**Hand-over after the customer visit: petrol reconnaissance helicopter, unmanned**

The customer watches borders and searches for missing people where there is no runway. They want an unmanned petrol helicopter that takes off, searches and lands by itself, run by a crew of two from a van.

What they need:

- Take-off mass 35 kg with fuel, and three hours in the air with their present camera.
- Their camera is a stabilised turret of 2.4 kg, 138 mm across and 147 mm deep. It has four M4 threads in its top on an 84 mm circle, and runs on 24 V with Ethernet video. Later payloads there may weigh 5 kg. It must look ahead, to both sides and straight down, and stay at least 120 mm off the ground, because they land on grass.
- Rotor no more than 3 m across, for small clearings.
- With the main blades off, it must fit a space 3.2 m long, 0.7 m wide and 1.1 m high.
- Steady hover on a 35 °C day, and rain on the ground and in flight.
- Pull-ups to 2 g. Landings to 3 g, sometimes on one skid first.
- If the engine stops in the air, it must come down under control.
- A safety pilot must be able to steer it by radio and stop the engine, even when the autopilot has failed.
- The crew has a hand-held starter with a 24 mm hexagon socket, and wants to use it without taking covers off.

We expect to build 30 a year. It is a premium product. Price matters less than flying hours and easy repair, but the volume won't pay for expensive tooling. Processes and suppliers are open.

## Design

## What 35 kg asks of the rotor

The weight is 35 × 9.81 = 343 N, so a 2 g pull-up puts about 700 N on the hub. Bought carbon blades of 1,220 mm make a rotor of 2,680 mm. Its ideal hover power is 1.7 kW. A rotor at the 3 m limit would need 1.5 kW, but a boom 160 mm longer, so I keep the smaller one. With losses I expect 25 N m at the mast in a hover, at 1,200 rpm, which is 3.1 kW. I rate the drive for 40 N m, with peaks of 50.

Three hours at about 2 kg of petrol an hour need 6 kg. Two tanks of 4.7 litres hold 7 kg, which leaves 28 kg for everything else.

## One main rotor, and a tail driven by shaft

Two coaxial rotors would need no tail rotor. But blades that teeter 7 degrees toward each other close by 2 × 1,340 × sin 7° = 327 mm. That would lift the upper hub from 920 mm to about 1,250 mm, over the 1.1 m limit.

The tail rotor must push 25 / 1.64 = 15 N in a hover and 30 N at peak torque. An electric motor there would draw on a 400 W generator that has only some 110 W to spare in a hover. The thrust takes 95 W even at perfect efficiency, and about twice that with real losses. So a shaft in the boom drives it from the mast, through bevel pairs of 45 to 15 and 30 to 20 teeth, at 5,400 rpm. Its tips pass 75 mm behind the main disc.

## Six to one beside the mast

The engine is a bought water-cooled opposed twin of 6.5 kW at 7,200 rpm. I stand its crankshaft upright. A level one would need a right-angle gear for the full power.

A single 6:1 pair with a 20-tooth pinion of module 2.5 needs a wheel 300 mm across. Instead, a belt on 32 and 64 teeth is followed by gears of 20 and 60. The engine's 8.6 N m becomes 52 N m before losses.

The wheel is acetal, 34 mm wide, on a steel pinion, and runs dry. At 40 N m its teeth carry 40 / 0.075 = 533 N, or 533 / (34 × 2.5 × 0.42) = 15 MPa at the root, and 19 MPa at the peak. Two sprag freewheels of 30 N m each sit in the large pulley, where the torque is 17 N m. Since they lie before the mast, both rotors run on together when the engine stops.

The mast is 42CrMo4 tube, 20 mm at its ends and 25 through the gears. I estimate its first bending mode at 52 Hz, clear of the blades' 40. At 50 N m the 5 mm hub bolt carries 2.5 kN in each shear plane, 127 MPa.

## A head that can be flown without gyros

Without a stabiliser bar the head would have fewer parts, but it would rely on gyros. The safety pilot must fly with the autopilot dead, so I fit a bar with paddles and mixing levers.

A 0.42 kg blade, centred 0.73 m out, pulls 4.8 kN. With its grip I take 5.5 kN, on a thrust bearing, a hardened cap and an M8 screw at 150 MPa.

At 21 degrees of pitch, centrifugal force flattens a blade with about 1.5 N m. I allow 3 N m with air loads. Over a 44 mm arm and levers of 34 to 50 that is 46 N at each swashplate link. Collective and cyclic together put at most 90 N on one servo, or 2.3 N m on its 25 mm horn, against 3 N m rated. The horns swing 48 degrees and lift 18.6 mm. Full collective with 10 degrees of tilt takes 18.

The tail servo can give each tail blade about 1.1 N m, where centrifugal force asks for 0.5. The throttle needs about 0.5 N m of its servo's 1.5.

## Two plates hold everything

Two 3 mm side plates of 6061 stand 130 mm apart. Two milled blocks between them each hold a bearing of the mast and one of the layshaft, so the gears' centre distance is bored in one piece. Dowels keep the blocks in line. A welded tube frame would need machining after welding for the same accuracy. Carbon plate would be lighter, but aluminium takes threads, clinch nuts and reamed holes directly.

The boom is a 40 × 1.2 mm aluminium tube. The tail's 30 N, 1.22 m behind the rear clamp, bends it with 27 MPa. The fins are meant for air at 30 m/s across them; their feet have yet to be worked out for it.

## Landing gear and camera

The turret hangs under the nose with its lowest point 156 mm up. The battery sits aft and the tanks flank the mast, so burning fuel hardly moves the balance. Four wire-rope isolators of 2.5 N/mm give the present turret 10 Hz, half the rotor's 20. A 5 kg payload sags 5 mm on them.

Two hoops of 45 × 20 × 1.2 mm tube carry the skids. With the balance under the mast, a 3 g landing on one skid puts 1,030 × 378 / 618 = 630 N on its rear foot, and up to about 195 MPa at that hoop's bolt holes. Aged 6061 yields near 240.

## Cooling in a hover

There is no ram air in a hover, so a bought 120 mm fan pulls air through a radiator behind the nose opening. At 0.14 kg/s and a rise of 33 K it sheds 4.6 kW. I estimate that a hover puts 2.9 to 3.8 kW into the water. Two ducts take the hot air out at the sides, away from the engine's intake.

## How 30 a year get made

Plates and brackets are laser-cut, and bent where needed. Blocks, grips and levers are milled, shafts turned. Ducts, fins and formers are printed in ASA. The shell is formed ABS in halves with 3.5 degrees of draft. Tanks are rotomoulded HDPE. Engine, blades, bevel gears, bearings, servos, radiator, radios and sensors are bought. The two circuit boards are made to my own drawings.

## Leads and hoses

A gasketed box on soft isolators holds both boards. Four sealed plugs connect it to a loom clipped along the frames. The receiver has its own supply, and selectors pass its pulses to the servos when the pilot takes over, even with the flight board dead. His kill channel stops the engine at once. The ignition relay is open at rest, so lost power or pulses stop the engine.

Coolant fills downhill from a bottle at the loop's highest point. The fuel vent runs down the front port leg, clear of the exhaust.

## Assembly and service

The gearbox is stacked first, then the cross members are fixed to the starboard plate and the port plate closes the frame. Landing gear, engine, boom, head, tail, avionics, tanks, cooling, camera and shell follow. The tail rotor and the main blades come last. Each main blade comes off with one bolt. A slot in the crown gives access to the 24 mm starter hexagon and the coolant cap.

## Check against the brief

- Three hours: missed. With aluminium plates and ABS shells I estimate 32 kg without fuel, not 28. That leaves 3 kg of petrol, about 1.5 hours. Three hours need 6 kg, and the landing a reserve, so before release the empty mass must fall by 4 kg, to 28, which allows full tanks.
- 5 kg payload: a 2 g pull-up takes 10 of the isolators' 11 mm of travel, and a 3 g landing asks for 15, so it needs stiffer ones before it flies. At 35 kg only about half a kilogram of fuel remains. Missed as a working payload. Laminate plates and shells are the first place to save mass. How much they save has to be worked out, but the two plates weigh only 2 kg and the shells about as much, so part of the 4 kg must come from elsewhere.
- Rotor: met, 2.68 m.
- Storage: met, 2.87 m long with the pitot tube, 0.61 wide, 1.0 high, but only with the stabiliser bar turned fore and aft, since it spans 1.01 m.
- Camera: 156 mm clearance, met. It sees ahead, to both sides and down; the legs and skids block part of the view aft. Its four screws on 84 mm, 24 V and Ethernet: met as drawn.
- 35 °C hover: to be tested, as are long climbs at full power. At 40 N m these put about 40 / 25 of a hover's heat into the water, 4.6 to 6.1 kW, so the radiator must grow or the flight board limit them by coolant temperature.
- Rain: to be tested. It falls through the mast opening onto the swashplate's servos, so sealed ones must be specified first.
- 2 g and 3 g: to be tested. The avionics box moves 5 mm for each g; whether its 22 mm isolators allow the 15 of a landing has to be worked out.
- Engine-off descent, pilot take-over and radio kill: to be tested. With the autopilot dead, the pilot steers the tail without a gyro. He could lose it to a spin, so before release a separate rate gyro on the receiver's supply must go into the receiver's line to the tail servo.
- Starter: met with an extension of about 300 mm, since the hexagon lies some 270 mm below the crown. The slot's aft edge is only 16 mm from the crank's axis, so a socket thicker than 32 mm must be let in further forward.
- Flying by itself: open until the flight software, which isn't in the model yet, is written and tested.
- Flying hours and easy repair: the lives of gears, belt and grip bearings, and the times to change them, aren't known yet and must be worked out.
- Price and moulds: not costed.

Other weak spots: the acetal wheel needs a hot endurance run. There is no rotor brake, only a disc on the head to slow by hand. That brings an arm among turning blades, so before release a remotely worked brake on the mast's side of the freewheels must replace it, one that holds the rotor during starting and can't come on in flight. The fins fill their 14 mm slots in the tail cone, so before release those must be cut 2 mm wider.

design.py (build123d, millimetres) builds the pieces and their assembly, and ends with product, the parts list, where each made piece names the folder of its shop programs. Its other words: bodies: what moves as one, the first standing still; joins: how the copies of a body hold; joints: a tree, each at 0 in the pose drawn; loops: pins that close a linkage; couples: gears, screws, belts and cables; cables: drawn only; order: each copy with the way it comes from, and how far; show: about six seconds of the product at work; along: threaded on before the wire is fixed; in_place: wound, tied or threaded where it sits; carries: the load of its use; yearly: how many are made in a year; spec: the ratings, loads, sizes and flows of such a product; drives: what moves each axis; tools: tool points with their payload; balances: it walks, flies, swims or balances. Part 1 of 7:

FILE: design.py
"""A petrol reconnaissance helicopter. The mast stands at x = 0, y = 0; the nose points to +x, and starboard is -y."""

import math
from bisect import bisect
from functools import cache
from itertools import accumulate

from build123d import *


X, Y, Z = Vector(1, 0, 0), Vector(0, 1, 0), Vector(0, 0, 1)
SIDES = (-1, 1)  # starboard, port
BASE = (Align.CENTER, Align.CENTER, Align.MIN)

# Standard parts and fits
PITCH = {3: 0.5, 4: 0.7, 5: 0.8, 6: 1, 8: 1.25, 12: 1, 16: 2, 22: 1}  # M12 and M22 are the fine threads of panel bushes
CLEAR = {3: 3.4, 4: 4.5, 5: 5.5, 6: 6.6, 8: 9}
CAP_HEAD = {3: (5.5, 2.5), 4: (7, 3), 5: (8.5, 4), 6: (10, 5), 8: (13, 6), 16: (24, 14)}  # across, key
BUTTON_HEAD = {3: (5.7, 2), 4: (7.6, 2.5), 5: (9.5, 3), 6: (10.5, 4)}
LOCK_NUT = {4: (7, 3.2, 5), 5: (8, 4.7, 6.2), 6: (10, 5.2, 7)}  # across flats, hexagon, height
THIN_NUT = {12: (18, 6), 22: (26, 3)}
CLINCH = {3: (4.2, 6.3, 1.5), 4: (5.4, 7.9, 2), 6: (8.7, 11, 4)}  # hole, body across and high
WASHER = {5: (5.3, 10, 1), 6: (6.4, 12, 1.6), 16: (17, 30, 3)}
WIDE_WASHER = {3: (3.2, 9, 0.8), 4: (4.3, 12, 1), 6: (6.4, 18, 1.6), 8: (8.4, 24, 2)}
BEARINGS = {"684": (4, 9, 4), "688": (8, 16, 5), "698": (8, 19, 6), "6801": (12, 21, 5), "6802": (15, 24, 5), "6902": (15, 28, 7), "6903": (17, 30, 7), "6003": (17, 35, 10),
            "6004": (20, 42, 12), "6905": (25, 42, 9), "6810": (50, 65, 7)}
FLANGES = {"684": (10.3, 1), "698": (22, 1.5)}  # of the flanged kinds: across, thick
PIVOT_SHIM, BEVEL_SHIM = (4, 6, 1), (8, 14, 0.5)  # they bear on inner rings only
PIVOT_GAP = PIVOT_SHIM[2] + FLANGES["684"][1]  # between a lever and what it turns on
LINK_BUSH = (4, 5.5)
CARRIER_FIT = 4.1  # the holes that set a bearing carrier against the mating bevel gear
THRUST = {"F8-16M": (8, 16, 5), "51103": (17, 30, 9), "51104": (20, 35, 10)}
TIGHT, RUNNING, END_PLAY = 0.02, 0.04, 0.1
K5 = 0.006  # a small bearing's seat on a sleeve
KEY = 5  # DIN 6885 A, 5 x 5, sunk 3 in the shaft
EYE_D, EYE_W, EYE_REACH, ROD_STOP = 10.5, 3.6, 17, 8  # M3 rod end; its rod stops 8 short of the ball's centre
BALL_D, BALL_HALF = 7, 4.5
LEVER_T, LEVER_R = 5, 5
MOUNT_D, MOUNT_H = 20, 25  # wire-mesh mount, M6

# Chassis
FRAME_IN, FRAME_T, FRAME_BOTTOM, MID_CHORD, FRAME_TAP = 65, 3, 350, 477, 10.5
FRAME_OUT = FRAME_IN + FRAME_T
FRAME_OUTLINE = [(-465, 350, 10), (655, 350, 10), (700, 425, 10), (700, 470, 10), (589, 536, 20), (398, 644, 40), (125, 712, 20), (-62, 712, 15), (-98, 676, 15),
                 (-508, 676, 10), (-508, 470, 10), (-545, 428, 8), (-500, 385, 20)]
BAR, WINDOW_R = 12, 8  # the windows are given by the middle lines of their bars
WINDOWS = [[(-497, 477), (-420, 477), (-420, 510), (-436, 530), (-436, 572), (-497, 572)], [(-497, 400), (-420, 361), (-420, 477), (-497, 477)],
           [(-420, 477), (-240, 477), (-420, 665)], [(-240, 477), (-240, 665), (-420, 665)], [(-240, 477), (-72, 477), (-72, 612), (-119, 612)], [(-240, 477), (-72, 665), (-240, 665)],
           [(-420, 361), (-240, 361), (-420, 477)], [(-240, 361), (-240, 477), (-420, 477)], [(-240, 361), (-72, 361), (-72, 477)], [(-240, 361), (-72, 477), (-240, 477)],
           [(-72, 477), (72, 477), (72, 668)], [(-72, 477), (72, 668), (72, 706), (-59, 706), (-72, 693)], [(-72, 361), (72, 361), (72, 477), (-72, 477)],
           [(72, 477), (256, 477), (120, 704), (72, 704)], [(256, 477), (256, 670), (120, 704)], [(72, 361), (246, 361), (72, 477)], [(246, 361), (246, 477), (72, 477)],
           [(256, 477), (400, 477), (400, 632), (280, 664), (280, 604), (256, 596)], [(310, 361), (400, 361), (400, 477), (310, 477)],
           [(246, 361), (310, 361), (310, 408), (246, 408)], [(246, 442), (310, 442), (310, 477), (246, 477)], [(400, 477), (674, 477), (581, 527), (455, 598), (400, 497)],
           [(400, 361), (630, 361), (400, 477)], [(630, 361), (630, 477), (400, 477)], [(632, 325), (686, 416), (673, 434), (673, 477), (632, 477)]]
RAIL_W, RAIL_T, RAIL_SCREW, RAIL_HOLES, RAIL_WAIST = 20, 10, 5.5, (14, 42), (12, 52)  # waist: wide, reach
HOOP_RAIL_W, HOOP_RAIL_SCREWS, HOOP_RAIL_WINDOW = 44, (-16, 0, 16), (32, 64)
RAIL_TOP = FRAME_BOTTOM + RAIL_T
HOOP_X, ENGINE_X, CAMERA_X = (-240, 378), 194, 530
ENGINE_RAIL, CAMERA_RAIL = 70, 95  # each side of engine and camera
BOTTLE_X, BOTTLE_Z, GNSS_X = 268, 610, -300
HANGER_AT, KEEL_AT, KEEL_SLOPE, NOSE_AT, PITOT_DROOP = (-465, 378), (-520, 420), 27, (680, 445), 12
BOOM_Z, BOOM_D, BOOM_WALL, CLAMP_X, CLAMP_T, CLAMP_BOLT = 640, 40, 1.2, (-88, -420), 16, 27
CAP_SEAT, SADDLE_FOOT, SADDLE_WINDOW = 19, -28, (42, 20)  # window: from the keel, across
CLAMP_SCREWS, CLAMP_DOWEL = (-6, -22), -14  # below the boom's axis
BLOCK_T, BLOCK_R, BLOCK_SPINE, BLOCK_BORE, BLOCK_BOSS = 12, 33, 22, 31, (24, 6)  # boss round the mast's bearing: radius, high
BLOCK_LEGS, LEG_W, BLOCK_SCREWS, BLOCK_DOWELS, DOWEL = (0, 106), 22, (5, 101), (-5, 111), (4, 10)
DOWEL_SLOT = (6, DOWEL[0] + RUNNING)  # long, wide: a block's rear dowel places it on a frame, and its front one only levels it
BLOCK_FACES = (BLOCK_LEGS[0] - LEG_W / 2, BLOCK_LEGS[1] + LEG_W / 2)
LOWER_BLOCK, UPPER_BLOCK = 471, 700  # undersides
LAY_X = 100
BRACE_T, BRACE_W, BRACE_Y, BRACE_FOOT = 2, 10, 48, 15  # the braces' screws stand so far from the keel, and from a hoop
ISOLATOR_X, UNIT_X, UNIT_SCREWS = (-400, -190), (-290, 335, 480), 35
TANK_STRAP_X, TANK_Z, TANK_H = 72, 495, 200
STRAP_SCREW, SHELF_SCREWS = TANK_H / 2 + 5, (-83, -55)  # above the tank's middle
RADIATOR_AT, RADIATOR_TILT, RADIATOR_LUG = (530, 619), 29.5, (90, 55)
SERVICE_AT, BUSH_D = (426, 568), 12  # in the side vents, behind the ducts: master switch to port, fuel filler to starboard
BATTERY_AT, BATTERY_FOOT = (-335, 575), (95, 14)
CLIP_X, LOOM_CLIP_AT = (-40, 90, 220), (-72, 385)
TAIL_SERVO_AT, THROTTLE_SERVO_AT = (-474, 618), (268, 425)
# Servo of the 40 x 20 standard size, holes at 48 x 10; x along the case from its shaft, z from the flange's underside
SERVO_X, SERVO_W, SERVO_Z, SERVO_FLANGE = (-30, 10), 20, (-27, 10), 2.5
SERVO_HOLES = [(x, y) for x in (-34, 14) for y in (-5, 5)]
HORN, SHORT_HORN, HORN_TOP = 25, 12, 16

# Reduction: a 5 mm pitch belt on 32 and 64 teeth, then module 2.5 gears of 20 and 60 teeth
MAST_D, MAST_BORE, MAST_Z = 20, 14, (463, 902)  # 20 h6 at both ends
MAST_SWELL, SWELL_Z = 25, (580, 600, 742, 752)  # 25 h6 through the gears and the upper bearing; its tapers start and end at these heights
AZIMUTH = 24  # of the blades, from the keel
MODULE, PINION_TEETH, GEAR_TEETH = 2.5, 20, 60
BACKLASH, PINION_BACKLASH = 0.1, 0.4  # off each tooth; of the main pair's 0.5, 0.16 is left with the acetal wheel at 80 C and the blocks at 40 C
GEAR_Z, GEAR_W, GEAR_WEB, GEAR_RIM, GEAR_BOLTS, GEAR_SPIGOT, GEAR_BOSS = 663, 34, 10, 64, 24.5, 32, 36
GEAR_WINDOWS, GEAR_SLEEVE = (48, 26), (5.3, 8, GEAR_WEB)  # windows: radius, across; the steel sleeves take the screws' clamp and pass the torque
GEAR_PIN, CROWN_PIN, SENSOR_R = 648, 610, 38
LAY_D, LAY_WAIST, LAY_COLLAR, PINION_Z, PINION_CUP = 17, 12, (20, 6), 662, (37, 20)  # collar and cup: across, long
BELT_PITCH, BELT_W, BELT_Z, SMALL_TEETH, LARGE_TEETH, PULLEY_W = 5, 20, 451, 32, 64, 22
GROOVE_DEPTH, GROOVE_R, GROOVE_TIP, GROOVE_FLANK = 2.16, 1.6, 0.45, 6  # HTD 5M
FREEWHEEL, PULLEY_WINDOWS, PULLEY_SPOKE = (17, 40, 12), (23.5, 45.5), 5  # the large pulley's windows reach from and to these radii
LAY_FOOT = BELT_Z - FREEWHEEL[2]
PINION_HOLES, SHAFT_HOLLOW = (15.5, 5.5), (6.5, 50)  # to save weight: six in the pinion (radius, across), and one in the ends of layshaft and spindle (across, deep)
LAY_KEYS = ((BELT_Z, 20, 4), (PINION_Z + PINION_CUP[1] + 9, 16, KEY))  # z, length, height
# Bevel gears: module, teeth, teeth of the mate, face, bore, hub, its back and its pin from the apex
CROWN = (2, 45, 15, 14, MAST_SWELL, 40, BOOM_Z - CROWN_PIN + 6, BOOM_Z - CROWN_PIN)
CROWN_PINION = (2, 15, 45, 14, 8, 16, 58, 53.5)

# Swashplate and its servos
DECK_Z, DECK_T, SLEEVE_D, SLEEVE_TOP, SLEEVE_BOLTS, SLEEVE_FLANGE = UPPER_BLOCK + BLOCK_T, 3, 25, 813, 27, 4
SLEEVE_BORE, SLEEVE_SPIGOT = MAST_D + 2, 34
SLEEVE_BASE = (MAST_SWELL + 2, 30, SWELL_Z[3] + 1, 756)  # round the mast's swell: bore, outside, and the heights at which each ends
SWASH_Z, SWASH_DROP, SWASH_R, SWASH_T = 792, 14, 46, 9
SWASH_SEAT = BEARINGS["6810"][2] - SWASH_T / 2  # the top of the swashplate's bearing
SWASH_BALL = (SLEEVE_D, 42, 20, 16, 35.5)  # spherical bearing: bore, outside, inner and outer width, sphere
SWASH_GROOVE, SWASH_KEEPER = (48.6, 1), 35  # groove of the retaining ring: across, wide; radius of the screws under the bearing
SERVO_PLACES = ((180, 1), (60, -1), (-60, 1))  # azimuth, and the side on which the case lies
SERVO_AXIS = DECK_Z + DECK_T + 0.5 + SERVO_W / 2
POST_SIZE, POST_SCREW = (8, 18, 22.5), 13.5
GUIDE_X, GUIDE_T, GUIDE_FOOT, GUIDE_SCREWS, GUIDE_PIN, GUIDE_BORE = 60, 12, 9.6, (78, 86), 4, 8
GUIDE_MIDDLE, GUIDE_SLOT = SWASH_Z - SWASH_DROP - DECK_Z - DECK_T, (52, GUIDE_PIN + 1)
DECK_OUTLINE = [(-96, -44, 8), (-4, -44, 10), (34, -80, 8), (80, -72, 10), (96, -40, 10), (96, 40, 10), (80, 72, 10), (34, 80, 8), (-4, 44, 10), (-76, 22, 20), (-96, 0, 20)]
LIFT, TILT, SERVO_RANGE = 10, 16, 48  # travel each way; the horns lift 18.6, which is full collective with 10 degrees of tilt
# Rotor head
HUB_Z, HUB_W, HUB_SPAN, HUB_BOLT, TEETER = 920, 32, (850, 944), 893, 3.3
SPINDLE_D, SPINDLE_HALF, DAMPER = 17, 97, (30, 9, 17.5)  # damper: outside, from, to
SPINDLE_BOSS, TEETER_PIN, TEETER_BUSH = (24, 14, 2), (8, 50), (10, 9.5, 15, 1)  # boss: across, wide, fillet; bush: outside, long, flange across and thick
CHEEK_Y, CHEEK_Z = TEETER_PIN[1] / 2 - END_PLAY - TEETER_BUSH[3], 901
BAR_Z, BAR_T, BAR_D, PADDLE = 878, 12, 8, (395, 110, 56, 11)  # paddle: root radius, span, chord, thickness
SEESAW_IN, SEESAW_RING, PIVOT_LEVER = HUB_W / 2 + 0.5, (20, 24), (6, 13)  # ring: inside, outside; lever: thick, across its boss
SEESAW_OUT = HUB_W / 2 + PIVOT_SHIM[2] + BEARINGS["684"][2] - FLANGES["684"][1]
MIXER_IN = SEESAW_OUT + PIVOT_GAP
LINK_PLANE = MIXER_IN - BALL_HALF
MIXER_PIVOT, MIXER_PITCH, MIXER_SWASH = 80, 46, 30  # Bell-Hiller mixing levers, from the mast: a degree of the bar gives 0.58 at the blades
CAGE_IN, CAGE_OUT, CAGE_END, CAGE_BOSS, CAGE_BOSS_W = 35, 41, 88, 118, 14
CAGE_HOLLOW = (25, 5, 5)  # under each grip: radius, deep, and how far off the middle, away from the link's ball
CAGE_PIN = (5, 12, 5, 1)  # across, long, and the lengths of its nose and of the taper behind it
SEESAW_NOSE = CAGE_END - PIVOT_GAP
WASHOUT_Z, WASHOUT_T, WASHOUT_ARM, RADIUS_LINK, LINK_T, GUIDE_PIN_AT = 834, 14, 44, 42, 6, 11
MAST_BUSH, PIN_BUSH = (MAST_D + 2 * RUNNING, 22, WASHOUT_T), (3.05, 4.5, 6)  # in the washout's slider: bore as pressed in, outside, long
WASHOUT_IN = LINK_PLANE + LINK_T / 2 + END_PLAY
WASHOUT_FACE = WASHOUT_IN - PIVOT_GAP
PITCH_ARM, MID_PITCH, PITCH_RANGE, ARM_BOLTS = 44, 5, (-11, 21), 18  # collective from -4 to 14 degrees, and 7 of cyclic on top
GRIP_ROOT, GRIP_WEB, GRIP_FORK, GRIP_END, GRIP_H, BLADE_BOLT = MIXER_IN + LEVER_T, (82, 88), 110, 168, 42, 145
ROOT_T, ROTOR_R, CHORD, CONING = 12.5, 1340, 90, 53  # the blade's root: 12.5 thick with a 6 mm hole
SPINDLE_CAP = (8.4, 28, 5, 16)  # the hardened cap that holds a grip on: bore, outside, thick, across its back
BLADE_BUSH = (12, 16, 1.5)  # across, and its flange across and thick
BAR_SOCKETS, PADDLE_PIN, PADDLE_WALL = (22, 40), (3, 22), 1.2  # the bar is glued and pinned in cage and paddle
BAR_LENGTH = PADDLE[0] - CAGE_BOSS + sum(BAR_SOCKETS)
BUTTON_D, BUTTON_H = 70, 54
BUTTON_BORE = 20

# Tail rotor
TAIL_X, TAIL_Y, TAIL_R, TAIL_CHORD, TAIL_LEAN = -1640, -98, 225, 44, 9
# Tail drive and pitch control: 45 to 15 from the mast, then 30 to 20 in the tail case
TAIL_WHEEL = (1, 30, 20, 5.5, 8, 16, 24, 19.5)
TAIL_PINION = (1, 20, 30, 5.5, 8, 14, 22, 19)
CARRIER_L, FLANGE_T, STUB_NOSE, STUB_COLLAR, STUB_PLUG, STUB_PIN = 40, FLANGES["698"][1], 15, 4, 24, 4.5
CARRIER_WAIST = (26, 6, 14)  # across, from, long
GEAR_GAP = FLANGE_T + BEVEL_SHIM[2]  # from a carrier to the bevel's back, and to the collar; shims moved from one side to the other set the mesh by 0.5 each way
BOOM_FRONT, BOOM_REAR = -CROWN_PINION[6] - GEAR_GAP, TAIL_X + TAIL_WHEEL[6] + GEAR_GAP
CARRIER_HOLE = BOOM_FRONT - CLAMP_X[0]
SHAFT_D, SHAFT_WALL = 12, 1
SHAFT_START = CARRIER_L + GEAR_GAP + STUB_COLLAR  # from each end of the boom
FORK_D, FORK_L, FORK_TRAVEL, FORK_SLOT, FORK_VENT = 15, 26, 4, (3.1, 14), 6  # the sliding coupling on the rear stub; it travels so far each way; slot: wide, deep
STUB_R = SHAFT_D / 2 - SHAFT_WALL - 0.1  # of what goes into the drawn tube
TUBE_START = SHAFT_START + FORK_TRAVEL + FORK_L  # from the boom's rear end
SHAFT_L = BOOM_FRONT - BOOM_REAR - SHAFT_START - TUBE_START
SUPPORT_X = [BOOM_FRONT + (BOOM_REAR - BOOM_FRONT) * k / 4 for k in (1, 2, 3)]
SUPPORT_TIGHT = 0.15  # a support's acetal seat is so much smaller than its bearing
CASE_X, CASE_HALF, CASE_SEAT, CAP_BOLTS, CAP_T = (-21, 64), 23, 15.8, 23.5, 3
SOCKET_SCREW = BOOM_REAR - TAIL_X + CARRIER_HOLE
TAIL_SHAFT = (-106, 28)  # y of its ends
TAIL_ROOT, TAIL_WEB, TAIL_FORK, TAIL_GRIP_END, TAIL_BOLT, TAIL_GRIP_D = 9.5, (14.5, 22.5), 36, 60, 52, 20
TAIL_FORK_D, TAIL_FLATS, TAIL_BLADE_T, TAIL_BUSH = 24, 21, 5, (7, 9, 1)  # bush: across, and its flange across and thick
# Along each journal: a radial bearing, the grip's web, the thrust bearing, a spacer, a second radial bearing 19 from the first, and a hardened cap
JOURNAL_SPACER, JOURNAL_CAP = (8, 11, 1), (4.3, 11, 3, 8)
SPACER_AT = TAIL_WEB[1] + THRUST["F8-16M"][2]
TAIL_JOURNAL = SPACER_AT + JOURNAL_SPACER[2] + BEARINGS["688"][2]
TAIL_PITCH, TAIL_RANGE, TAIL_ARM, TAIL_LINK_X = 6.5, (-12, 25), TAIL_GRIP_D / 2 + BALL_HALF, sum(TAIL_WEB) / 2
SPIDER_T, RING_Y, RING_T, RING_PIN, RING_KEEPER = 8, -38.5, 8, 12, 14
SLIDER_D, CIRCLIP = 12, (11.5, 1.1, 1)  # DIN 471: groove across and wide, ring thick
CRANK_AT, CRANK_ARM, BRACKET_T, BRACKET_SCREWS, BRACKET_Y = 20, 23.5, 4, (2, 40), -17
CRANK_TOP = -CASE_HALF - BRACKET_T - END_PLAY
ROD_EYE = 8.2  # in each former, so that the pushrod can't buckle
ROD_D, RING_GROOVE, CRANK_SLOT = 6, (34.4, -0.3, 2.35), (5.6, 3.06)  # groove: across, from, to
# Fins: z, leading edge, chord, thickness
UPPER_FIN = [(BOOM_Z + CASE_HALF, -1504, 157, 12), (688, -1520, 142, 12), (872, -1650, 60, 7), (880, -1664, 44, 4)]
LOWER_FIN = [(BOOM_Z - CASE_HALF, -1508, 158, 12), (580, -1529, 146, 12), (338, -1734, 48, 7), (330, -1748, 32, 4)]
FIN_FEET, FIN_FOOT, FIN_WALL = (-11, 56), (16, 10, 4), 1.2  # foot: its screws from the keel, wide, thick
FIN_SCREWS = [(x, side * FIN_FOOT[0]) for x in FIN_FEET for side in SIDES]

# Engine: a water-cooled opposed twin of 116 cm3, crankshaft upright
ENGINE_SPACER, BELT_SETTING = 25, 2  # the engine slides so far each way to tension the belt
PLATE_Z, PLATE_T, ENGINE_BOLTS, NOSE_D = RAIL_TOP + ENGINE_SPACER, 6, 36, 50
CRANKCASE, CYLINDER_Z, CYLINDER = (250, 336), 292, (76, 68, 138)  # cylinder: along x, high, reach
PORT_Y, PORT_Z, PORT_BOLTS, PIPE_D, PIPE_WALL, PIPE_R, FLANGE_PLATE = 86, 280, 21, 25, 0.8, 60, 4
CRANK_D, CLUTCH_Z, CLUTCH_T, CLUTCH_KEY, CLUTCH_D, LINING_T, BELL_WEB = 15, 418, 13, 12, 70, 2, 5
CLUTCH_GAP = 0.2  # between shoes and lining at rest
SHOE_CUT = (17, 8, 69.5, 3.4)  # x, y, long, wide
PULLEY_BOLTS, FLANGE_DISC, BELL_PILOT = 18.5, (57, 1.5), 2  # the pulley's lower bearing stands so far into the bell, and centres it
SMALL_Z = BELT_Z - PULLEY_W / 2
START_HEX, START_NECK, START_H, START_KEY = 24, (22, 6), 22, 16  # a hand-held starter's 24 mm socket turns the crank here; neck: across, high
START_Z = SMALL_Z + PULLEY_W
CRANK_TOP_Z = START_Z + START_H - 0.5
GENERATOR = (96, 30, 40)  # across, high, radius of its screws
CARB_X, CARB_SIZE, CARB_BOLTS, FILTER = 48, (44, 40, 36), (24, 12), (62, 46)  # from the crankshaft
THROTTLE_RANGE = 75
SILENCER_X, SILENCER_Z, SILENCER_D, SILENCER_WALL, END_T, BAFFLE_T, INLET_Y = (HANGER_AT[0] - RAIL_T / 2 - MOUNT_H, -106), 266, 76.1, 0.6, 1.2, 0.8, 15
TAILPIPE = (-440, 28, 22)  # x, across, long
# Tanks, 4.7 litres each
TANK_L, TANK_W, TANK_R, TANK_WALL, TANK_GROOVE, PAD_T, STRAP_T, STRAP_W, NECK = 300, 94, 24, 3, 3, 12, 1, 20, (36, 14, 110)  # neck: across, high, x
PAD_L, PAD_SQUEEZE, TANK_SEAT = 50, 0.5, TANK_H / 2 - TANK_GROOVE  # the straps press the tank so far into its pads
TANK_Y = FRAME_OUT + PAD_T - PAD_SQUEEZE + TANK_W / 2 - TANK_GROOVE
SHELF_T, SHELF_REACH, STRAP_GAP, TENSION_SCREW = 3, 66, 4, TANK_SEAT + 11  # under each tank a screw draws the strap's lug toward the shelf's, across the gap
# Cooling: 0.14 kg/s of air through the core sheds 4.6 kW with 95 C coolant on a 35 C day; a hover puts 2.9 to 3.8 kW into the water
RADIATOR_SIZE, RADIATOR_PORTS, RADIATOR_VENT = (236, 150, 40), [(-105, -25), (105, 41)], (7, 16)  # the vent's spigot on the upper tank: under the face, long
FAN_W, FAN_T, FAN_HOLES, FAN_BORE, FAN_HUB, SHROUD = 120, 38, 105, 116, 52, (184, 128, 12)  # a standard 120 mm fan, on a shroud under the core
FAN_SHIFT, FAN_SCREWS = 14, [(way * FAN_HOLES / 2, side * FAN_HOLES / 2) for way in SIDES for side in SIDES]  # the fan sits so far down the slope from the core's middle
# Two ducts take the hot air from the fan out through the side vents
DUCT_WALL, DUCT_GAP, DUCT_HEEL, DUCT_TAB, DUCT_SCREWS = 1, 0.5, (409, 494), (14, 2.5), [(410, 528), (540, MID_CHORD)]  # heel: the floor's aft edge; tab: wide, thick
DUCT_BACK, DUCT_CLEAR = [(448, 623), (448, 536)], 3  # the mouth's aft corners, and how far it stays inside the skin
DUCT_LIP = Plane((500, 150, 580), z_dir=(0.1, 1, 0.3))  # from here on the mouth runs straight out
NIPPLE_AT, PUMP_AXIS, PUMP_FILL = (-15, 96), (14, 24), (-33, 22)  # the spigot for the fill hose on the pump's inlet: along the pump, long
BOTTLE_SPIGOTS, BOTTLE_REACH = ((14, 10), (85, 6)), 46  # to fill and to vent: high, across

# Landing gear
HOOP_SECTION, HOOP_WALL, HOOP_CORNER, HOOP_R, HOOP_SHOULDER = (20, 45), 1.2, 5, 100, 205  # 6061, bent soft on a mandrel and then aged
TRACK, SKID_Z, SKID_D, SKID_WALL, SKID_OVER, KNOB_D = 560, 20, 28, 1, 50, 40
CRUSH_SLEEVE, KNOB_STEM, KNOB_BORE = 10, SKID_OVER + 8, (22, 28)  # bore: across, and how far it runs into the head
SHOE_D, SHOE_W, SHOE_NECK, SHOE_TENON, SHOE_BOLT = 38, 34, 24, 36, 44
HOOP_Z = FRAME_BOTTOM - HOOP_SECTION[0] / 2
LEG = Vector(0, HOOP_SHOULDER - TRACK / 2, HOOP_Z - SKID_Z).normalized()  # up the port leg
SKID_L = HOOP_X[1] - HOOP_X[0] + 2 * SKID_OVER

# Camera turret and its damped mount
CAMERA_PLATE, CAMERA_T, CAMERA_SPACER = (248, 220), 2, 25
CAMERA_TOP = FRAME_BOTTOM - CAMERA_SPACER - CAMERA_T  # the plate's underside
BRACKET = (46, 36, 47, 2)  # wide, deep, high, sheet
DAMPER_AT = (CAMERA_PLATE[0] / 2 - 21, CAMERA_PLATE[1] / 2 - BRACKET[0] / 2)
CAMERA_DAMPER = (25, 10)  # high, stud; on four of them the turret swings at 10 Hz, half the rotor's speed
CARRIER_Z, CARRIER_T = CAMERA_TOP - BRACKET[2] + BRACKET[3] + CAMERA_DAMPER[0], 3
TURRET_D, TURRET_Z, BALL_W, TURRET_BASE, TURRET_BOLTS = 138, 223, 92, 10, 42
BRACKET_HOLES = [(24, way * 14) for way in SIDES]

# Avionics
BOX_L, BOX_W, BOX_H, BOX_T, BOX_Z, END_WALL = 280, 86, 52, 1, 448, 5
GASKET, COVER_LIP, COVER_SCREW, INSERT = (3, 2, 4.5), 10, (10.5, 36.5), (3, 4)  # gasket: thick, squeezed, wide; screw: beyond the wall's inside, from the keel
BOX_X = sum(ISOLATOR_X) / 2
ISOLATOR_H = FRAME_IN - BOX_W / 2
BOARD, BOARD_HOLES, BOARD_RISE, BOARD_X = (120, 72, 1.6), (56, 32), 6, 63
PLUG_D, PLUG_Y, PLUG_Z, PLUG_SPAN, BREATHER = 22, 20, 28, (9, 33), (5, 12)  # a plug reaches from and to so far beyond the wall's inside; breather: hole, patch
BATTERY, KEEL_PLATE = (150, 90, 62), (-14, 186, 96, 2.5)  # keel plate: from, to, wide, thick
WHIP_AT, SOCKETS = [(165, -24), (122, 24)], [(24, -24), (24, 24)]  # on the keel plate
WHIP_L, STUB_L, PITOT_L = 128, (188, 200), 325
SENSOR_L = DECK_Z + DECK_T - GEAR_Z - GEAR_WEB - 4.5  # it ends just above two screw heads on the main gear
CLIP_D, CLIP_REACH, CLIP_WALL = (10, 14), 16, 2  # the starboard and the port size
STUB_X, SOCKET_PITCH = (-119, -162), 14
UNIT_SIZES = {"modem": (84, 26, 6, 4), "ignition": (56, 28), "receiver": (36, 16), "regulator": (90, 32, 6), "air data": (30, 15)}  # wide, high, ribs, sockets

# Hull: x, half width, keel, crown, widest line, fullness above and below
HULL = [(-1688, 5, 634, 646, 640, 2.2, 2.2), (-1684, 17, 618, 658, 639, 2.3, 2.3), (-1672, 29, 602, 670, 637, 2.6, 2.6), (-1645, 37, 590, 676, 635, 2.8, 2.8),
        (-1580, 40, 586, 678, 634, 2.8, 2.8), (-1400, 42, 586, 684, 635, 2.8, 2.8), (-1100, 48, 585, 694, 640, 2.8, 2.8), (-950, 53, 579, 700, 640, 2.8, 2.7),
        (-850, 66, 550, 703, 630, 2.7, 2.6), (-650, 112, 450, 709, 580, 2.6, 2.7), (-540, 139, 392, 712, 545, 2.6, 3), (-460, 155, 356, 714, 520, 2.6, 3.2),
        (-320, 177, 348, 716, 500, 2.5, 3.4), (-190, 189, 345, 721, 490, 2.5, 3.4), (-110, 195, 333, 748, 485, 2.3, 3.4), (-25, 199, 321, 776, 480, 2.2, 3.4),
        (110, 202, 319, 768, 475, 2.25, 3.4), (220, 200, 328, 754, 470, 2.4, 3.4), (330, 194, 340, 735, 465, 2.7, 3.4), (400, 188, 342, 710, 460, 3, 3.4),
        (500, 178, 344, 656, 455, 3.3, 3.4), (600, 164, 347, 603, 450, 3.3, 3.3), (690, 138, 356, 551, 448, 3, 3), (740, 106, 378, 512, 447, 2.8, 2.8),
        (765, 64, 410, 481, 447, 2.5, 2.5), (773, 29, 431, 462, 447, 2.3, 2.3), (775, 8, 442, 452, 447, 2.2, 2.2)]
WALL, DRAFT, SEAM = 1.1, 3.5, 0.4
CANOPY_SEAM, CONE_SEAM = -460, -1400
CANOPY, FAIRING, CONE = (CANOPY_SEAM + SEAM, HULL[-1][0]), (CONE_SEAM + SEAM, CANOPY_SEAM - SEAM), (HULL[0][0], CONE_SEAM - SEAM)
RUN_OUT, SKIRT = 8, 3  # how far the forming tools run on past the seams and the rim
DIMPLE_R, DIMPLE_SLOPE, DIMPLE_RIM, SPOT_FACE = (6.4, 7), 35, 4, (12, 0.7)  # radius of the floor outside and inside; spot face: across, deep
SIDE_VENT = [(408, 574, 16), (436, 632, 12), (474, 623, 30), (549, 575, 14), (548, 532, 12), (425, 544, 16)]
RADIATOR_OPENING = [(420, -79, 12), (645, -86, 12), (645, 86, 12), (420, 79, 12)]
MAST_OPENING = 148
CROWN_SLOT = [(ENGINE_X - 16, -19, 12), (BOTTLE_X + 18, -19, 12), (BOTTLE_X + 18, 19, 12), (ENGINE_X - 16, 19, 12)]  # over the start coupling and the coolant's cap
BELLY_OPENING = [(-490, -108), (676, -108, 36), (676, 108, 36), (-490, 108)]
HANGER_OPENING = [(-572, -78, 30), (-440, -78), (-440, 78), (-572, 78, 30)]
TAIL_OPENING = [(-1668, 603, 14), (-1590, 601, 14), (-1480, 622, 8), (-1480, 650, 8), (-1600, 664, 30), (-1668, 664, 14)]
FIN_SLOT = [(-1676, -7, 6), (-1498, -7, 6), (-1498, 7, 6), (-1676, 7, 6)]
# Shell screws: x, z, length of the post behind them
CANOPY_POSTS = [(-436, 650, 50), (-436, 539, 80), (-240, 420, 100), (268, 640, 80), (400, 410, 100), (630, 445, 80)]
FAIRING_POSTS = [(-497, 645, 50), (-497, 445, 60)]
SWITCH_AT, SWITCH_Y = (-497, 520), 138
MID_FORMER, REAR_FORMER = (-950, 20, 47), (CONE_SEAM, 56, 36)  # x, length, half width
FORMER_SCREW = 17  # each side of the cone's seam
TAIL_FORMER = (-1678, 11.5, 3)  # x of the cone's rear screws; on the tail case: its screws above and below the boom's axis, and its foot's thickness
# Strips under the seam, glued into the port halves; the starboard halves and the cone are riveted to them
STRIP_W, STRIP_T, STRIP_R, STRIP_GLUE, RIVET_Y, RIVET = 18, 1, 2000, 0.15, 5, (3, 6.4, 3.2)  # the widest bend; rivet: shank, head, grip
CROWN_LINE, KEEL_LINE = 1, -1
# Each strip's ends, as x and the line on which it lies, and the longest step between its bends
STRIPS = {"fairing crown": ((-1495, CROWN_LINE), (-465, CROWN_LINE), 130), "fairing keel": ((-580, KEEL_LINE), (-1495, KEEL_LINE), 28), "canopy rear": ((-455, CROWN_LINE), (-78, CROWN_LINE), 20),
          "canopy middle": ((78, CROWN_LINE), (174, CROWN_LINE), 35), "canopy front": ((290, CROWN_LINE), (416, CROWN_LINE), 26), "nose": ((649, CROWN_LINE), (680, KEEL_LINE), 14)}
# Rivets: strip, x, line, side
RIVETS = [*((strip, x, line, side) for strip, line in (("fairing crown", CROWN_LINE), ("fairing keel", KEEL_LINE)) for x, side in ((-1470, 1), (-1470, -1), (-1250, -1), (-950, -1), (-650, -1))),
          *(("canopy rear", x, CROWN_LINE, -1) for x in (-400, -130)), ("canopy middle", 126, CROWN_LINE, -1), ("canopy front", 380, CROWN_LINE, -1), ("nose", 660, CROWN_LINE, -1), ("nose", 700, KEEL_LINE, -1)]

# Plugs on the boards, as x and y from each board's middle
POWER_PLUGS = {"bus": (50, 19), "camera": (50, 4), "air data": (50, -6), "loom": (50, -20), "speed": (36, 26), "swash 2": (36, 14), "swash 3": (36, 6), "swash 1": (36, -2),
               "throttle": (36, -10), "pump": (36, -27), "fan": (26.5, -28), "tail": (-52, -22), "modem": (-52, -10), "stop": (-52, 22), "ground": (-36, 10), "link": (-52, 6),
               "receiver": (-28, 30)}
FLIGHT_PLUGS = {"link": (52, 6), "modem": (-36, -22), "range": (-36, -8), "satellite": (-50, -16), "compass": (-50, 16), "service": (-36, 8)}


# ---- Features ----

FEATURES = []  # the turned profiles, folded strips and holes of the pieces built so far, as on their drawings


def polar(radius, angle, z=0):
    return Vector(radius * math.cos(math.radians(angle)), radius * math.sin(math.radians(angle)), z)


def circle_of(radius, count, z=0, start=0):
    return [polar(radius, start + 360 * k / count, z) for k in range(count)]


def on(at, way=Z, across=None):
    """The place at a point whose z axis looks along way."""
    return Plane(Vector(at), x_dir=across, z_dir=way).location


def spot(place, *at):
    return (place * Pos(*at)).position


def behind(places, depth):
    """The places on the far face of a sheet, looking the other way."""
    return [place * on((0, 0, -depth), -Z) for place in places]


def heading(place, way=Z):
    return spot(place, way) - place.position


def path(points, closed=False):
    """Lines through (x, y); a third number rounds that corner."""
    corners, run = [Vector(p[0], p[1]) for p in points], []
    for k, here in enumerate(corners):
        if radius := points[k][2] if len(points[k]) > 2 else 0:
            back, ahead = (corners[k - 1] - here).normalized(), (corners[(k + 1) % len(corners)] - here).normalized()
            half = math.radians(back.get_angle(ahead)) / 2
            leg = radius / math.tan(half)
            run.append((here + back * leg, here + (back + ahead).normalized() * (radius / math.sin(half) - radius), here + ahead * leg))
        else:
            run.append((here,))
    edges = []
    for this, following in zip(run, run[1:] + [run[0] if closed else None]):
        if len(this) > 1:
            edges.append(Edge.make_three_point_arc(*this))
        if following and (following[0] - this[-1]).length > 1e-6:
            edges.append(Edge.make_line(this[-1], following[0]))
    return Wire(edges)


def area(points):
    return sum(a[0] * b[1] - b[0] * a[1] for a, b in zip(points, [*points[1:], points[0]])) / 2


def outline(points, plane=Plane.XY):
    """A sketch of lines and rounded corners."""
    return plane * Face(path(points if area(points) > 0 else points[::-1], closed=True))


def shifted(points, by, closed=False):
    """The corners of a line that runs beside the given one, on its left."""
    corners, out = [Vector(p[0], p[1]) for p in points], []
    for k, here in enumerate(corners):
        legs = [here - corners[k - 1]] * (closed or k > 0) + [corners[(k + 1) % len(corners)] - here] * (closed or k < len(corners) - 1)
        first, last = (Z.cross(leg).normalized() for leg in (legs[0], legs[-1]))
        out.append(tuple(here + (first + last) * (by / (1 + first.dot(last))))[:2])
    return out


def turned(*points, edge=0.3):
    """Revolves (r, z) about z and breaks its outside corners; a third number rounds a corner instead, and 0 leaves it sharp."""
    points, broken = points if area(points) > 0 else points[::-1], []
    for k, point in enumerate(points):
        here = Vector(*point[:2])
        back, ahead = Vector(*points[k - 1][:2]) - here, Vector(*points[(k + 1) % len(points)][:2]) - here
        if edge and len(point) == 2 and here.X > 0 and ahead.cross(back).Z > 0 and abs(back.dot(ahead)) < 1e-6:
            size = min(edge, round(0.3 * min(back.length, ahead.length), 1))
            broken += [tuple(here + leg.normalized() * size)[:2] for leg in (back, ahead)]
        else:
            broken.append(point)
    FEATURES.append({"kind": "turned", "profile": outline(broken)})
    revolve(outline(broken, Plane.XZ), Axis.Z)


def sleeve(bore, outside, length, start=0, edge=0.3):
    turned((bore / 2, start), (outside / 2, start), (outside / 2, start + length), (bore / 2, start + length), edge=edge)


def grooved(root, start, wide):
    """A square groove round z, down to a diameter."""
    FEATURES.append({"kind": "grooved", "root": root, "from": start, "to": start + wide})
    add(Solid.extrude(Face(Wire.make_circle(root), [Wire.make_circle(root / 2)]), Z * wide).moved(Pos(0, 0, start)), mode=Mode.SUBTRACT)


def folded(points, thickness, width):
    """A strip along y whose one face runs through (x, z); the metal lies on its left. A third number is a bend's inside radius."""
    near, far = [points[0]], shifted(points, thickness)
    for k in range(1, len(points) - 1):
        left, radius = area(points[k - 1:k + 2]) > 0, points[k][2]
        near.append((*points[k][:2], radius + thickness * left))
        far[k] = (*far[k], radius + thickness * (not left))
    FEATURES.append({"kind": "folded", "points": points, "thickness": thickness, "width": width})
    extrude(outline([*near, points[-1], *far[::-1]], Plane.XZ), width / 2, both=True)


def holes(kind, places, way, d, depth, blind, lead=0.0):
    """Holes of one size from each place along way, with a lead-in; a blind one ends in the drill's point, or flat if it is bored or sunk."""
    r, shape = d / 2, [(0, 0), (d / 2 + lead, 0), (d / 2, lead), (d / 2, depth)]
    end = depth
    if blind and kind in ("tapped", "reamed"):
        r, end = (r - PITCH[d] / 2, depth + 3 * PITCH[d]) if kind == "tapped" else (r - 0.1, depth + 0.5)
        shape += [(r, depth), (r, end)]
    shape.append((0, end + 0.6 * r * (blind and kind not in ("bored", "sunk"))))
    tool = Solid.revolve(outline(list(dict.fromkeys(shape)), Plane.XZ), 360, Axis.Z)
    FEATURES.extend({"kind": kind, "at": Vector(at), "way": way, "d": d, "depth": depth, "blind": blind, "lead": lead} for at in places)
    add([tool.moved(on(at, way)) for at in places], mode=Mode.SUBTRACT)


def drilled(places, way, d, depth, blind=False):
    holes("drilled", places, way, d, depth, blind)


def tapped(places, way, d, depth, blind=False):
    holes("tapped", places, way, d, depth, blind)


def clinched(places, way, d, depth):
    """Drilled to size for self-clinching nuts."""
    holes("clinched", places, way, CLINCH[d][0], depth, False)


def reamed(places, way, d, depth, blind=False, lead=0.0):
    holes("reamed", places, way, d, depth, blind, lead)


def bored(places, way, d, depth, blind=True):
    holes("bored", places, way, d, depth, blind, 0.5)


def sunk(places, way, d, depth):
    holes("sunk", places, way, d, depth, True)


def barrel(d, start, way, length, mode=Mode.ADD):
    """A round boss, or a plain bore, from a point along way."""
    add(Solid.make_cylinder(d / 2, length, Plane(Vector(start), z_dir=way)), mode=mode)


def brick(x, y, z, radius=0, along=Axis.Z, mode=Mode.ADD):
    """A block between the limits in x, y and z, with its edges along one axis rounded."""
    block = Solid.make_box(*(abs(b - a) for a, b in (x, y, z)), Plane((min(x), min(y), min(z))))
    add(block.fillet(radius, block.edges().filter_by(along)) if radius else block, mode=mode)


def hexagon(flats, z, height, mode=Mode.ADD):
    extrude(outline([tuple(p)[:2] for p in circle_of(flats / math.sqrt(3), 6)], Plane.XY.offset(z)), height, mode=mode)


def keyway(bore, depth, start, length):
    brick((0, bore / 2 + depth), (-KEY / 2, KEY / 2), (start, start + length), mode=Mode.SUBTRACT)


def key_seat(shaft, z, length):
    with BuildSketch(Plane((shaft / 2 - 3, 0, z), x_dir=Z, z_dir=X)) as seat:
        SlotOverall(length, KEY)
    extrude(seat.sketch, KEY, mode=Mode.SUBTRACT)


def aerofoil(plane, lead, chord, thickness, tail=0.8):
    """A symmetric section whose nose lies at x = lead on the plane and whose blunt tail lies a chord behind."""
    stations = [(k / 10) ** 2 for k in range(11)]
    half = [(lead - chord * s, 5 * thickness * (0.2969 * s ** 0.5 - 0.126 * s - 0.3516 * s ** 2 + 0.2843 * s ** 3 - 0.1036 * s ** 4) + s * tail / 2) for s in stations]
    skin = Edge.make_spline([*((x, -y) for x, y in half[:0:-1]), *half], parameters=list(range(21)))
    return plane * Face(Wire([skin, Edge.make_line(skin @ 1, skin @ 0)]))


# ---- Standard parts ----

def shank(d, length):
    turned((0, 0), (d / 2, 0), (d / 2, 0.12 * d - length), (0.38 * d, -length), (0, -length), edge=0)


@cache
def cap_screw(d, length):
    across, key = CAP_HEAD[d]
    with BuildPart() as part:
        shank(d, length)
        turned((0, 0), (across / 2, 0), (across / 2, 0.9 * d), (across / 2 - 0.08 * d, d), (0, d), edge=0)
        hexagon(key, 0.45 * d, d, Mode.SUBTRACT)
    return part.part


@cache
def button_screw(d, length):
    (across, key), height = BUTTON_HEAD[d], 0.55 * d
    with BuildPart() as part:
        shank(d, length)
        turned((0, 0), (across / 2, 0), (across / 2, 0.15 * height), (0.43 * across, 0.55 * height), (0.24 * across, height), (0, height), edge=0)
        hexagon(key, 0.4 * height, height, Mode.SUBTRACT)
    return part.part


@cache
def shoulder_screw(length):
    """A 4 mm shoulder on an M3 thread; the shoulder's step lies at z = 0."""
    top = length + 2 * END_PLAY
    with BuildPart() as part:
        shank(3, 5)
        turned((0, 0), (2 - RUNNING / 2, 0), (2 - RUNNING / 2, top), (3.5, top), (3.5, top + 3), (0, top + 3), edge=0)
        hexagon(2, top + 1, 2, Mode.SUBTRACT)
    return part.part


@cache
def stud(d, length):
    with BuildPart() as part:
        shank(d, length)
    return part.part


@cache
def dowel(d, length):
    with BuildPart() as part:
        sleeve(0, d, length)
    return part.part


@cache
def spring_pin(d, length):
    with BuildPart() as part:
        sleeve(0.45 * d, d, length)
    return part.part


@cache
def thin_nut(d):
    flats, height = THIN_NUT[d]
    with BuildPart() as part:
        hexagon(flats, 0, height)
        barrel(d, (0, 0, 0), Z, height, Mode.SUBTRACT)
    return part.part


@cache
def clinch_nut(d):
    hole, across, height = CLINCH[d]
    with BuildPart() as part:
        turned((d / 2, -0.9), (hole / 2, -0.9), (hole / 2, 0), (across / 2, 0), (across / 2, height), (d / 2, height), edge=0)
    return part.part


@cache
def lock_nut(d):
    flats, body, height = LOCK_NUT[d]
    with BuildPart() as part:
        hexagon(flats, 0, body)
        turned((0, body), (0.47 * flats, body), (0.4 * flats, height), (0, height), edge=0)
        barrel(d, (0, 0, 0), Z, height, Mode.SUBTRACT)
    return part.part


@cache
def ring(bore, outside, length):
    with BuildPart() as part:
        sleeve(bore, outside, length, edge=0)
    return part.part


@cache
def inner_ring(name):
    bore, outside, width = BEARINGS[name]
    return ring(bore, bore + 0.32 * (outside - bore), width)


@cache
def outer_ring(name, flanged=False):
    """The outer ring with its balls and shields; a flange lies at z = 0."""
    bore, outside, width = BEARINGS[name]
    shield, race = bore / 2 + 0.16 * (outside - bore) + 0.05, outside / 2 - 0.16 * (outside - bore)
    with BuildPart() as part:
        turned((race, 0), (outside / 2, 0), (outside / 2, width), (race, width), (race, width - 0.3), (shield, width - 0.3), (shield, 0.3), (race, 0.3), edge=0)
        if flanged:
            sleeve(outside - 1, *FLANGES[name], edge=0)
    return part.part


@cache
def housing_washer(name):
    """Half of a thrust bearing, with the caged balls, from z = 0."""
    bore, outside, height = THRUST[name]
    with BuildPart() as part:
        sleeve(bore * 1.05, outside, 0.3 * height, edge=0)
        sleeve(bore * 1.1, outside * 0.95, 0.4 * height, 0.3 * height, edge=0)
    return part.part


@cache
def shaft_washer(name):
    bore, outside, height = THRUST[name]
    with BuildPart() as part:
        sleeve(bore, outside - 0.4, 0.3 * height, 0.7 * height, edge=0)
    return part.part


@cache
def parallel_key(length, height=KEY):
    with BuildPart() as part:
        with BuildSketch():
            SlotOverall(length, KEY)
        extrude(amount=height)
    return part.part


@cache
def rod_end():
    """The eye of an M3 rod end; its shank points to +x."""
    with BuildPart() as part:
        Cylinder(EYE_D / 2, EYE_W)
        brick((0, 8), (-2.2, 2.2), (-1.5, 1.5))
        barrel(5.5, (7.5, 0, 0), X, EYE_REACH - 7.5)
        Sphere(BALL_D / 2 + 0.02, mode=Mode.SUBTRACT)
        barrel(3, (ROD_STOP, 0, 0), X, EYE_REACH, Mode.SUBTRACT)
    return part.part


@cache
def rod_end_ball():
    with BuildPart() as part:
        Sphere(BALL_D / 2)
        Cylinder(2.1, 2 * BALL_HALF)
        Cylinder(1.53, 2 * BALL_HALF, mode=Mode.SUBTRACT)
    return part.part


@cache
def mesh_mount():
    """An M6 stud below z = 0 and an M6 thread in the top."""
    with BuildPart() as part:
        r = MOUNT_D / 2
        turned((0, 0), (r, 0), (r, 3), (r - 2, MOUNT_H / 2, 20), (r, MOUNT_H - 3), (r, MOUNT_H), (0, MOUNT_H), edge=0)
        shank(6, 10)
        barrel(6, (0, 0, MOUNT_H), -Z, 10, Mode.SUBTRACT)
    return part.part


# ---- Chassis ----

@cache
def make_side_frame():
    """Its x and y are the aircraft's x and z."""
    def face(points):
        return [(x, z, FRAME_T) for x, z in points]

    with BuildPart() as part:
        extrude(outline(FRAME_OUTLINE), FRAME_T)
        extrude([outline([(*p, WINDOW_R) for p in shifted(window, BAR / 2, closed=True)]) for window in WINDOWS], FRAME_T, mode=Mode.SUBTRACT)
        for servo in (TAIL_SERVO, THROTTLE_SERVO):
            first, last = spot(servo, SERVO_X[0] - 0.5, -SERVO_W / 2 - 0.5, 0), spot(servo, SERVO_X[1] + 0.5, SERVO_W / 2 + 0.5, 0)
            brick((first.X, last.X), (first.Z, last.Z), (0, FRAME_T), 1, mode=Mode.SUBTRACT)
            tapped(face(tuple(spot(servo, x, y, 0))[::2] for x, y in SERVO_HOLES), -Z, 3, FRAME_T)
        drilled(face(FRAME_SCREWS + RADIATOR_SCREWS + [(x, MID_CHORD) for x in ISOLATOR_X]), -Z, CLEAR[4], FRAME_T)
        drilled(face([SERVICE_AT]), -Z, BUSH_D + 0.3, FRAME_T)
        reamed(face(at for at in FRAME_DOWELS if at not in FRAME_SLOTS), -Z, DOWEL[0], FRAME_T)
        with BuildSketch():
            with Locations(FRAME_SLOTS):
                SlotOverall(*DOWEL_SLOT)
        extrude(amount=FRAME_T, mode=Mode.SUBTRACT)
        clinched(face(SHARED_HOLES + UNIT_HOLES + RANGER_HOLES + STUB_HOLES + BATTERY_HOLES + [LOOM_CLIP_AT]), -Z, 4, FRAME_T)
    return part.part

@cache
def make_cross_rail():
    waist, reach = RAIL_WAIST
    quarter = [(waist / 2, reach - RAIL_W / 2 + waist / 2, 6), (RAIL_W / 2, reach), (RAIL_W / 2, FRAME_IN)]
    half = quarter + [(-x, *rest) for x, *rest in quarter[::-1]]
    with BuildPart() as part:
        extrude(outline(half + [(-x, -y, *rest) for x, y, *rest in half], Plane.XY.offset(-RAIL_T / 2)), RAIL_T)
        tapped([(0, 0, RAIL_T / 2), *((0, side * y, RAIL_T / 2) for side in SIDES for y in RAIL_HOLES)], -Z, 6, RAIL_T)
        for side in SIDES:
            tapped([(way * RAIL_SCREW, side * FRAME_IN, 0) for way in SIDES], Y * -side, 4, FRAME_TAP, blind=True)
    return part.part


@cache
def make_hoop_rail():
    """As wide as the hoop, so that the skids' drag has a long lever on its screws; a brace stands on its edge toward +x."""
    with BuildPart() as part:
        Box(HOOP_RAIL_W, 2 * FRAME_IN, RAIL_T)
        with BuildSketch():
            RectangleRounded(*HOOP_RAIL_WINDOW, 7)
        extrude(amount=RAIL_T, both=True, mode=Mode.SUBTRACT)
        tapped([(0, side * RAIL_HOLES[1], RAIL_T / 2) for side in SIDES], -Z, 6, RAIL_T)
        tapped([(BRACE_FOOT, side * BRACE_Y, RAIL_T / 2) for side in SIDES], -Z, 4, RAIL_T)
        for side in SIDES:
            tapped([(x, side * FRAME_IN, 0) for x in HOOP_RAIL_SCREWS], Y * -side, 4, FRAME_TAP, blind=True)
    return part.part


def bearing_block(mast_bearing):
    """An H-shaped plate with the seats of mast and layshaft, both open toward +z. A dowel and a screw fix each of its legs to a frame."""
    with BuildSketch() as plate:
        Circle(BLOCK_R)
        with Locations((LAY_X / 2, 0)):
            Rectangle(LAY_X, 2 * BLOCK_SPINE)
        with Locations((LAY_X, 0)):
            Circle(BLOCK_SPINE)
        with Locations([(x, 0) for x in BLOCK_LEGS]):
            Rectangle(LEG_W, 2 * FRAME_IN)
        fillet([v for v in plate.vertices() if 1 < abs(v.Y) < FRAME_IN - 1], 7)
        with Locations((66, 0)):
            Circle(11, mode=Mode.SUBTRACT)
    extrude(plate.sketch, BLOCK_T)
    barrel(2 * BLOCK_BOSS[0], (0, 0, BLOCK_T), Z, BLOCK_BOSS[1])
    for x, top, name in ((0, BLOCK_T + BLOCK_BOSS[1], mast_bearing), (LAY_X, BLOCK_T, "6003")):
        _, outside, width = BEARINGS[name]
        bored([(x, 0, top)], -Z, outside - TIGHT / 2, width)
    barrel(28, (LAY_X, 0, 0), Z, BLOCK_T, Mode.SUBTRACT)
    for side in SIDES:
        tapped([(x, side * FRAME_IN, BLOCK_T / 2) for x in BLOCK_SCREWS], Y * -side, 4, FRAME_TAP, blind=True)
        reamed([(x, side * FRAME_IN, BLOCK_T / 2) for x in BLOCK_DOWELS], Y * -side, DOWEL[0] - TIGHT, DOWEL[1] - FRAME_T, blind=True)
    tapped([(BLOCK_FACES[1], side * BRACE_Y, BLOCK_T / 2) for side in SIDES], -X, 4, 9.5, blind=True)


@cache
def make_lower_block():
    with BuildPart() as part:
        bearing_block("6004")
        barrel(BLOCK_BORE, (0, 0, 0), Z, BLOCK_T, Mode.SUBTRACT)
        barrel(20, (41, 0, 0), Z, BLOCK_T, Mode.SUBTRACT)
        bored([(0, 0, 0)], Z, THRUST["51104"][1] + 0.5, 2)  # the thrust bearing centres itself on the mast
        tapped([(BLOCK_FACES[0], side * BRACE_Y, BLOCK_T / 2) for side in SIDES], X, 4, 9.5, blind=True)
    return part.part


@cache
def make_upper_block():
    """Fitted upside down; its back carries the servo deck, two of its posts, the swashplate's sleeve and the speed sensor."""
    with BuildPart() as part:
        bearing_block("6905")
        shoulder = BLOCK_T + BLOCK_BOSS[1] - BEARINGS["6905"][2]
        bored([(0, 0, shoulder)], -Z, SLEEVE_SPIGOT + TIGHT, shoulder, blind=False)  # in line with the bearing's seat, it centres the sleeve
        tapped(circle_of(SLEEVE_BOLTS, 4, 0, 45) + [(x, -y, 0) for x, y in POSTS_ON_BLOCK], Z, 4, BLOCK_T)
        tapped([(SENSOR_R, 0, 0)], Z, 8, BLOCK_T)
    return part.part


def brace(arms, width):
    """Flat bars between pairs of (x, y), with a screw at each end."""
    with BuildSketch() as sketch:
        for near, far in arms:
            SlotCenterPoint((Vector(near) + Vector(far)) / 2, far, width)
    extrude(sketch.sketch, BRACE_T)


@cache
def make_mast_brace():
    """Ties the fronts of both bearing blocks across the frames; x points up from the lower block's screws."""
    rise = UPPER_BLOCK - LOWER_BLOCK
    with BuildPart() as part:
        brace([((0, side * BRACE_Y), (rise, -side * BRACE_Y)) for side in SIDES], BRACE_W)
        drilled([(x, side * BRACE_Y, BRACE_T) for x in (0, rise) for side in SIDES], -Z, CLEAR[4], BRACE_T)
    return part.part


@cache
def make_floor_brace():
    """Ties the engine's front rail, at the origin, to the front hoop's."""
    reach = HOOP_X[1] - BRACE_FOOT - ENGINE_X - ENGINE_RAIL
    with BuildPart() as part:
        brace([((0, side * RAIL_HOLES[0]), (reach, side * BRACE_Y)) for side in SIDES] + [((0, -RAIL_HOLES[0]), (0, RAIL_HOLES[0]))], RAIL_WAIST[0])
        drilled([(0, side * RAIL_HOLES[0], BRACE_T) for side in SIDES], -Z, CLEAR[6], BRACE_T)
        drilled([(reach, side * BRACE_Y, BRACE_T) for side in SIDES], -Z, CLEAR[4], BRACE_T)
    return part.part


def brace_fold():
    """As x and z: from the rear hoop's rail up to the back of the lower block."""
    foot, head = HOOP_X[0] + BRACE_FOOT, LOWER_BLOCK + BLOCK_T / 2
    return [(foot - 6, RAIL_TOP), (foot + 12, RAIL_TOP, BRACE_T), (BLOCK_FACES[0], head - 14, BRACE_T), (BLOCK_FACES[0], head + 6)]


def brace_gaps():
    """The four gaps round the sloping brace's cross, as the length along its slope and y."""
    low, high = (p[:2] for p in brace_fold()[1:3])
    half, inner, outer = math.dist(low, high) / 2, BRACE_Y - BRACE_W / 2, BRACE_Y + BRACE_W / 2
    knee = half - 6
    ends = [[(way * (half + 40), inner), (way * knee, inner), (way * knee * BRACE_W / (2 * BRACE_Y), 0, 2), (way * knee, -inner), (way * (half + 40), -inner)] for way in SIDES]
    flanks = [[(-knee, side * (outer + 1)), (-knee, side * outer), (0, side * BRACE_W / 2, 10), (knee, side * outer), (knee, side * (outer + 1))] for side in SIDES]
    return ends + flanks


@cache
def make_sloping_brace():
    """A cross that takes the gearbox's side loads down to the rear hoop."""
    foot, low, high, head = (Vector(x, 0, z) for x, z, *_ in brace_fold())
    slope = Plane((low + high) / 2, x_dir=high - low, z_dir=(high - low).cross(Y))
    with BuildPart() as part:
        folded(brace_fold(), BRACE_T, 2 * BRACE_Y + BRACE_W)
        extrude([outline(gap, slope) for gap in brace_gaps()], 30, both=True, mode=Mode.SUBTRACT)
        drilled([foot + Vector(6, side * BRACE_Y, BRACE_T) for side in SIDES], -Z, CLEAR[4], BRACE_T)
        drilled([head + Vector(-BRACE_T, side * BRACE_Y, -6) for side in SIDES], X, CLEAR[4], BRACE_T)
    return part.part
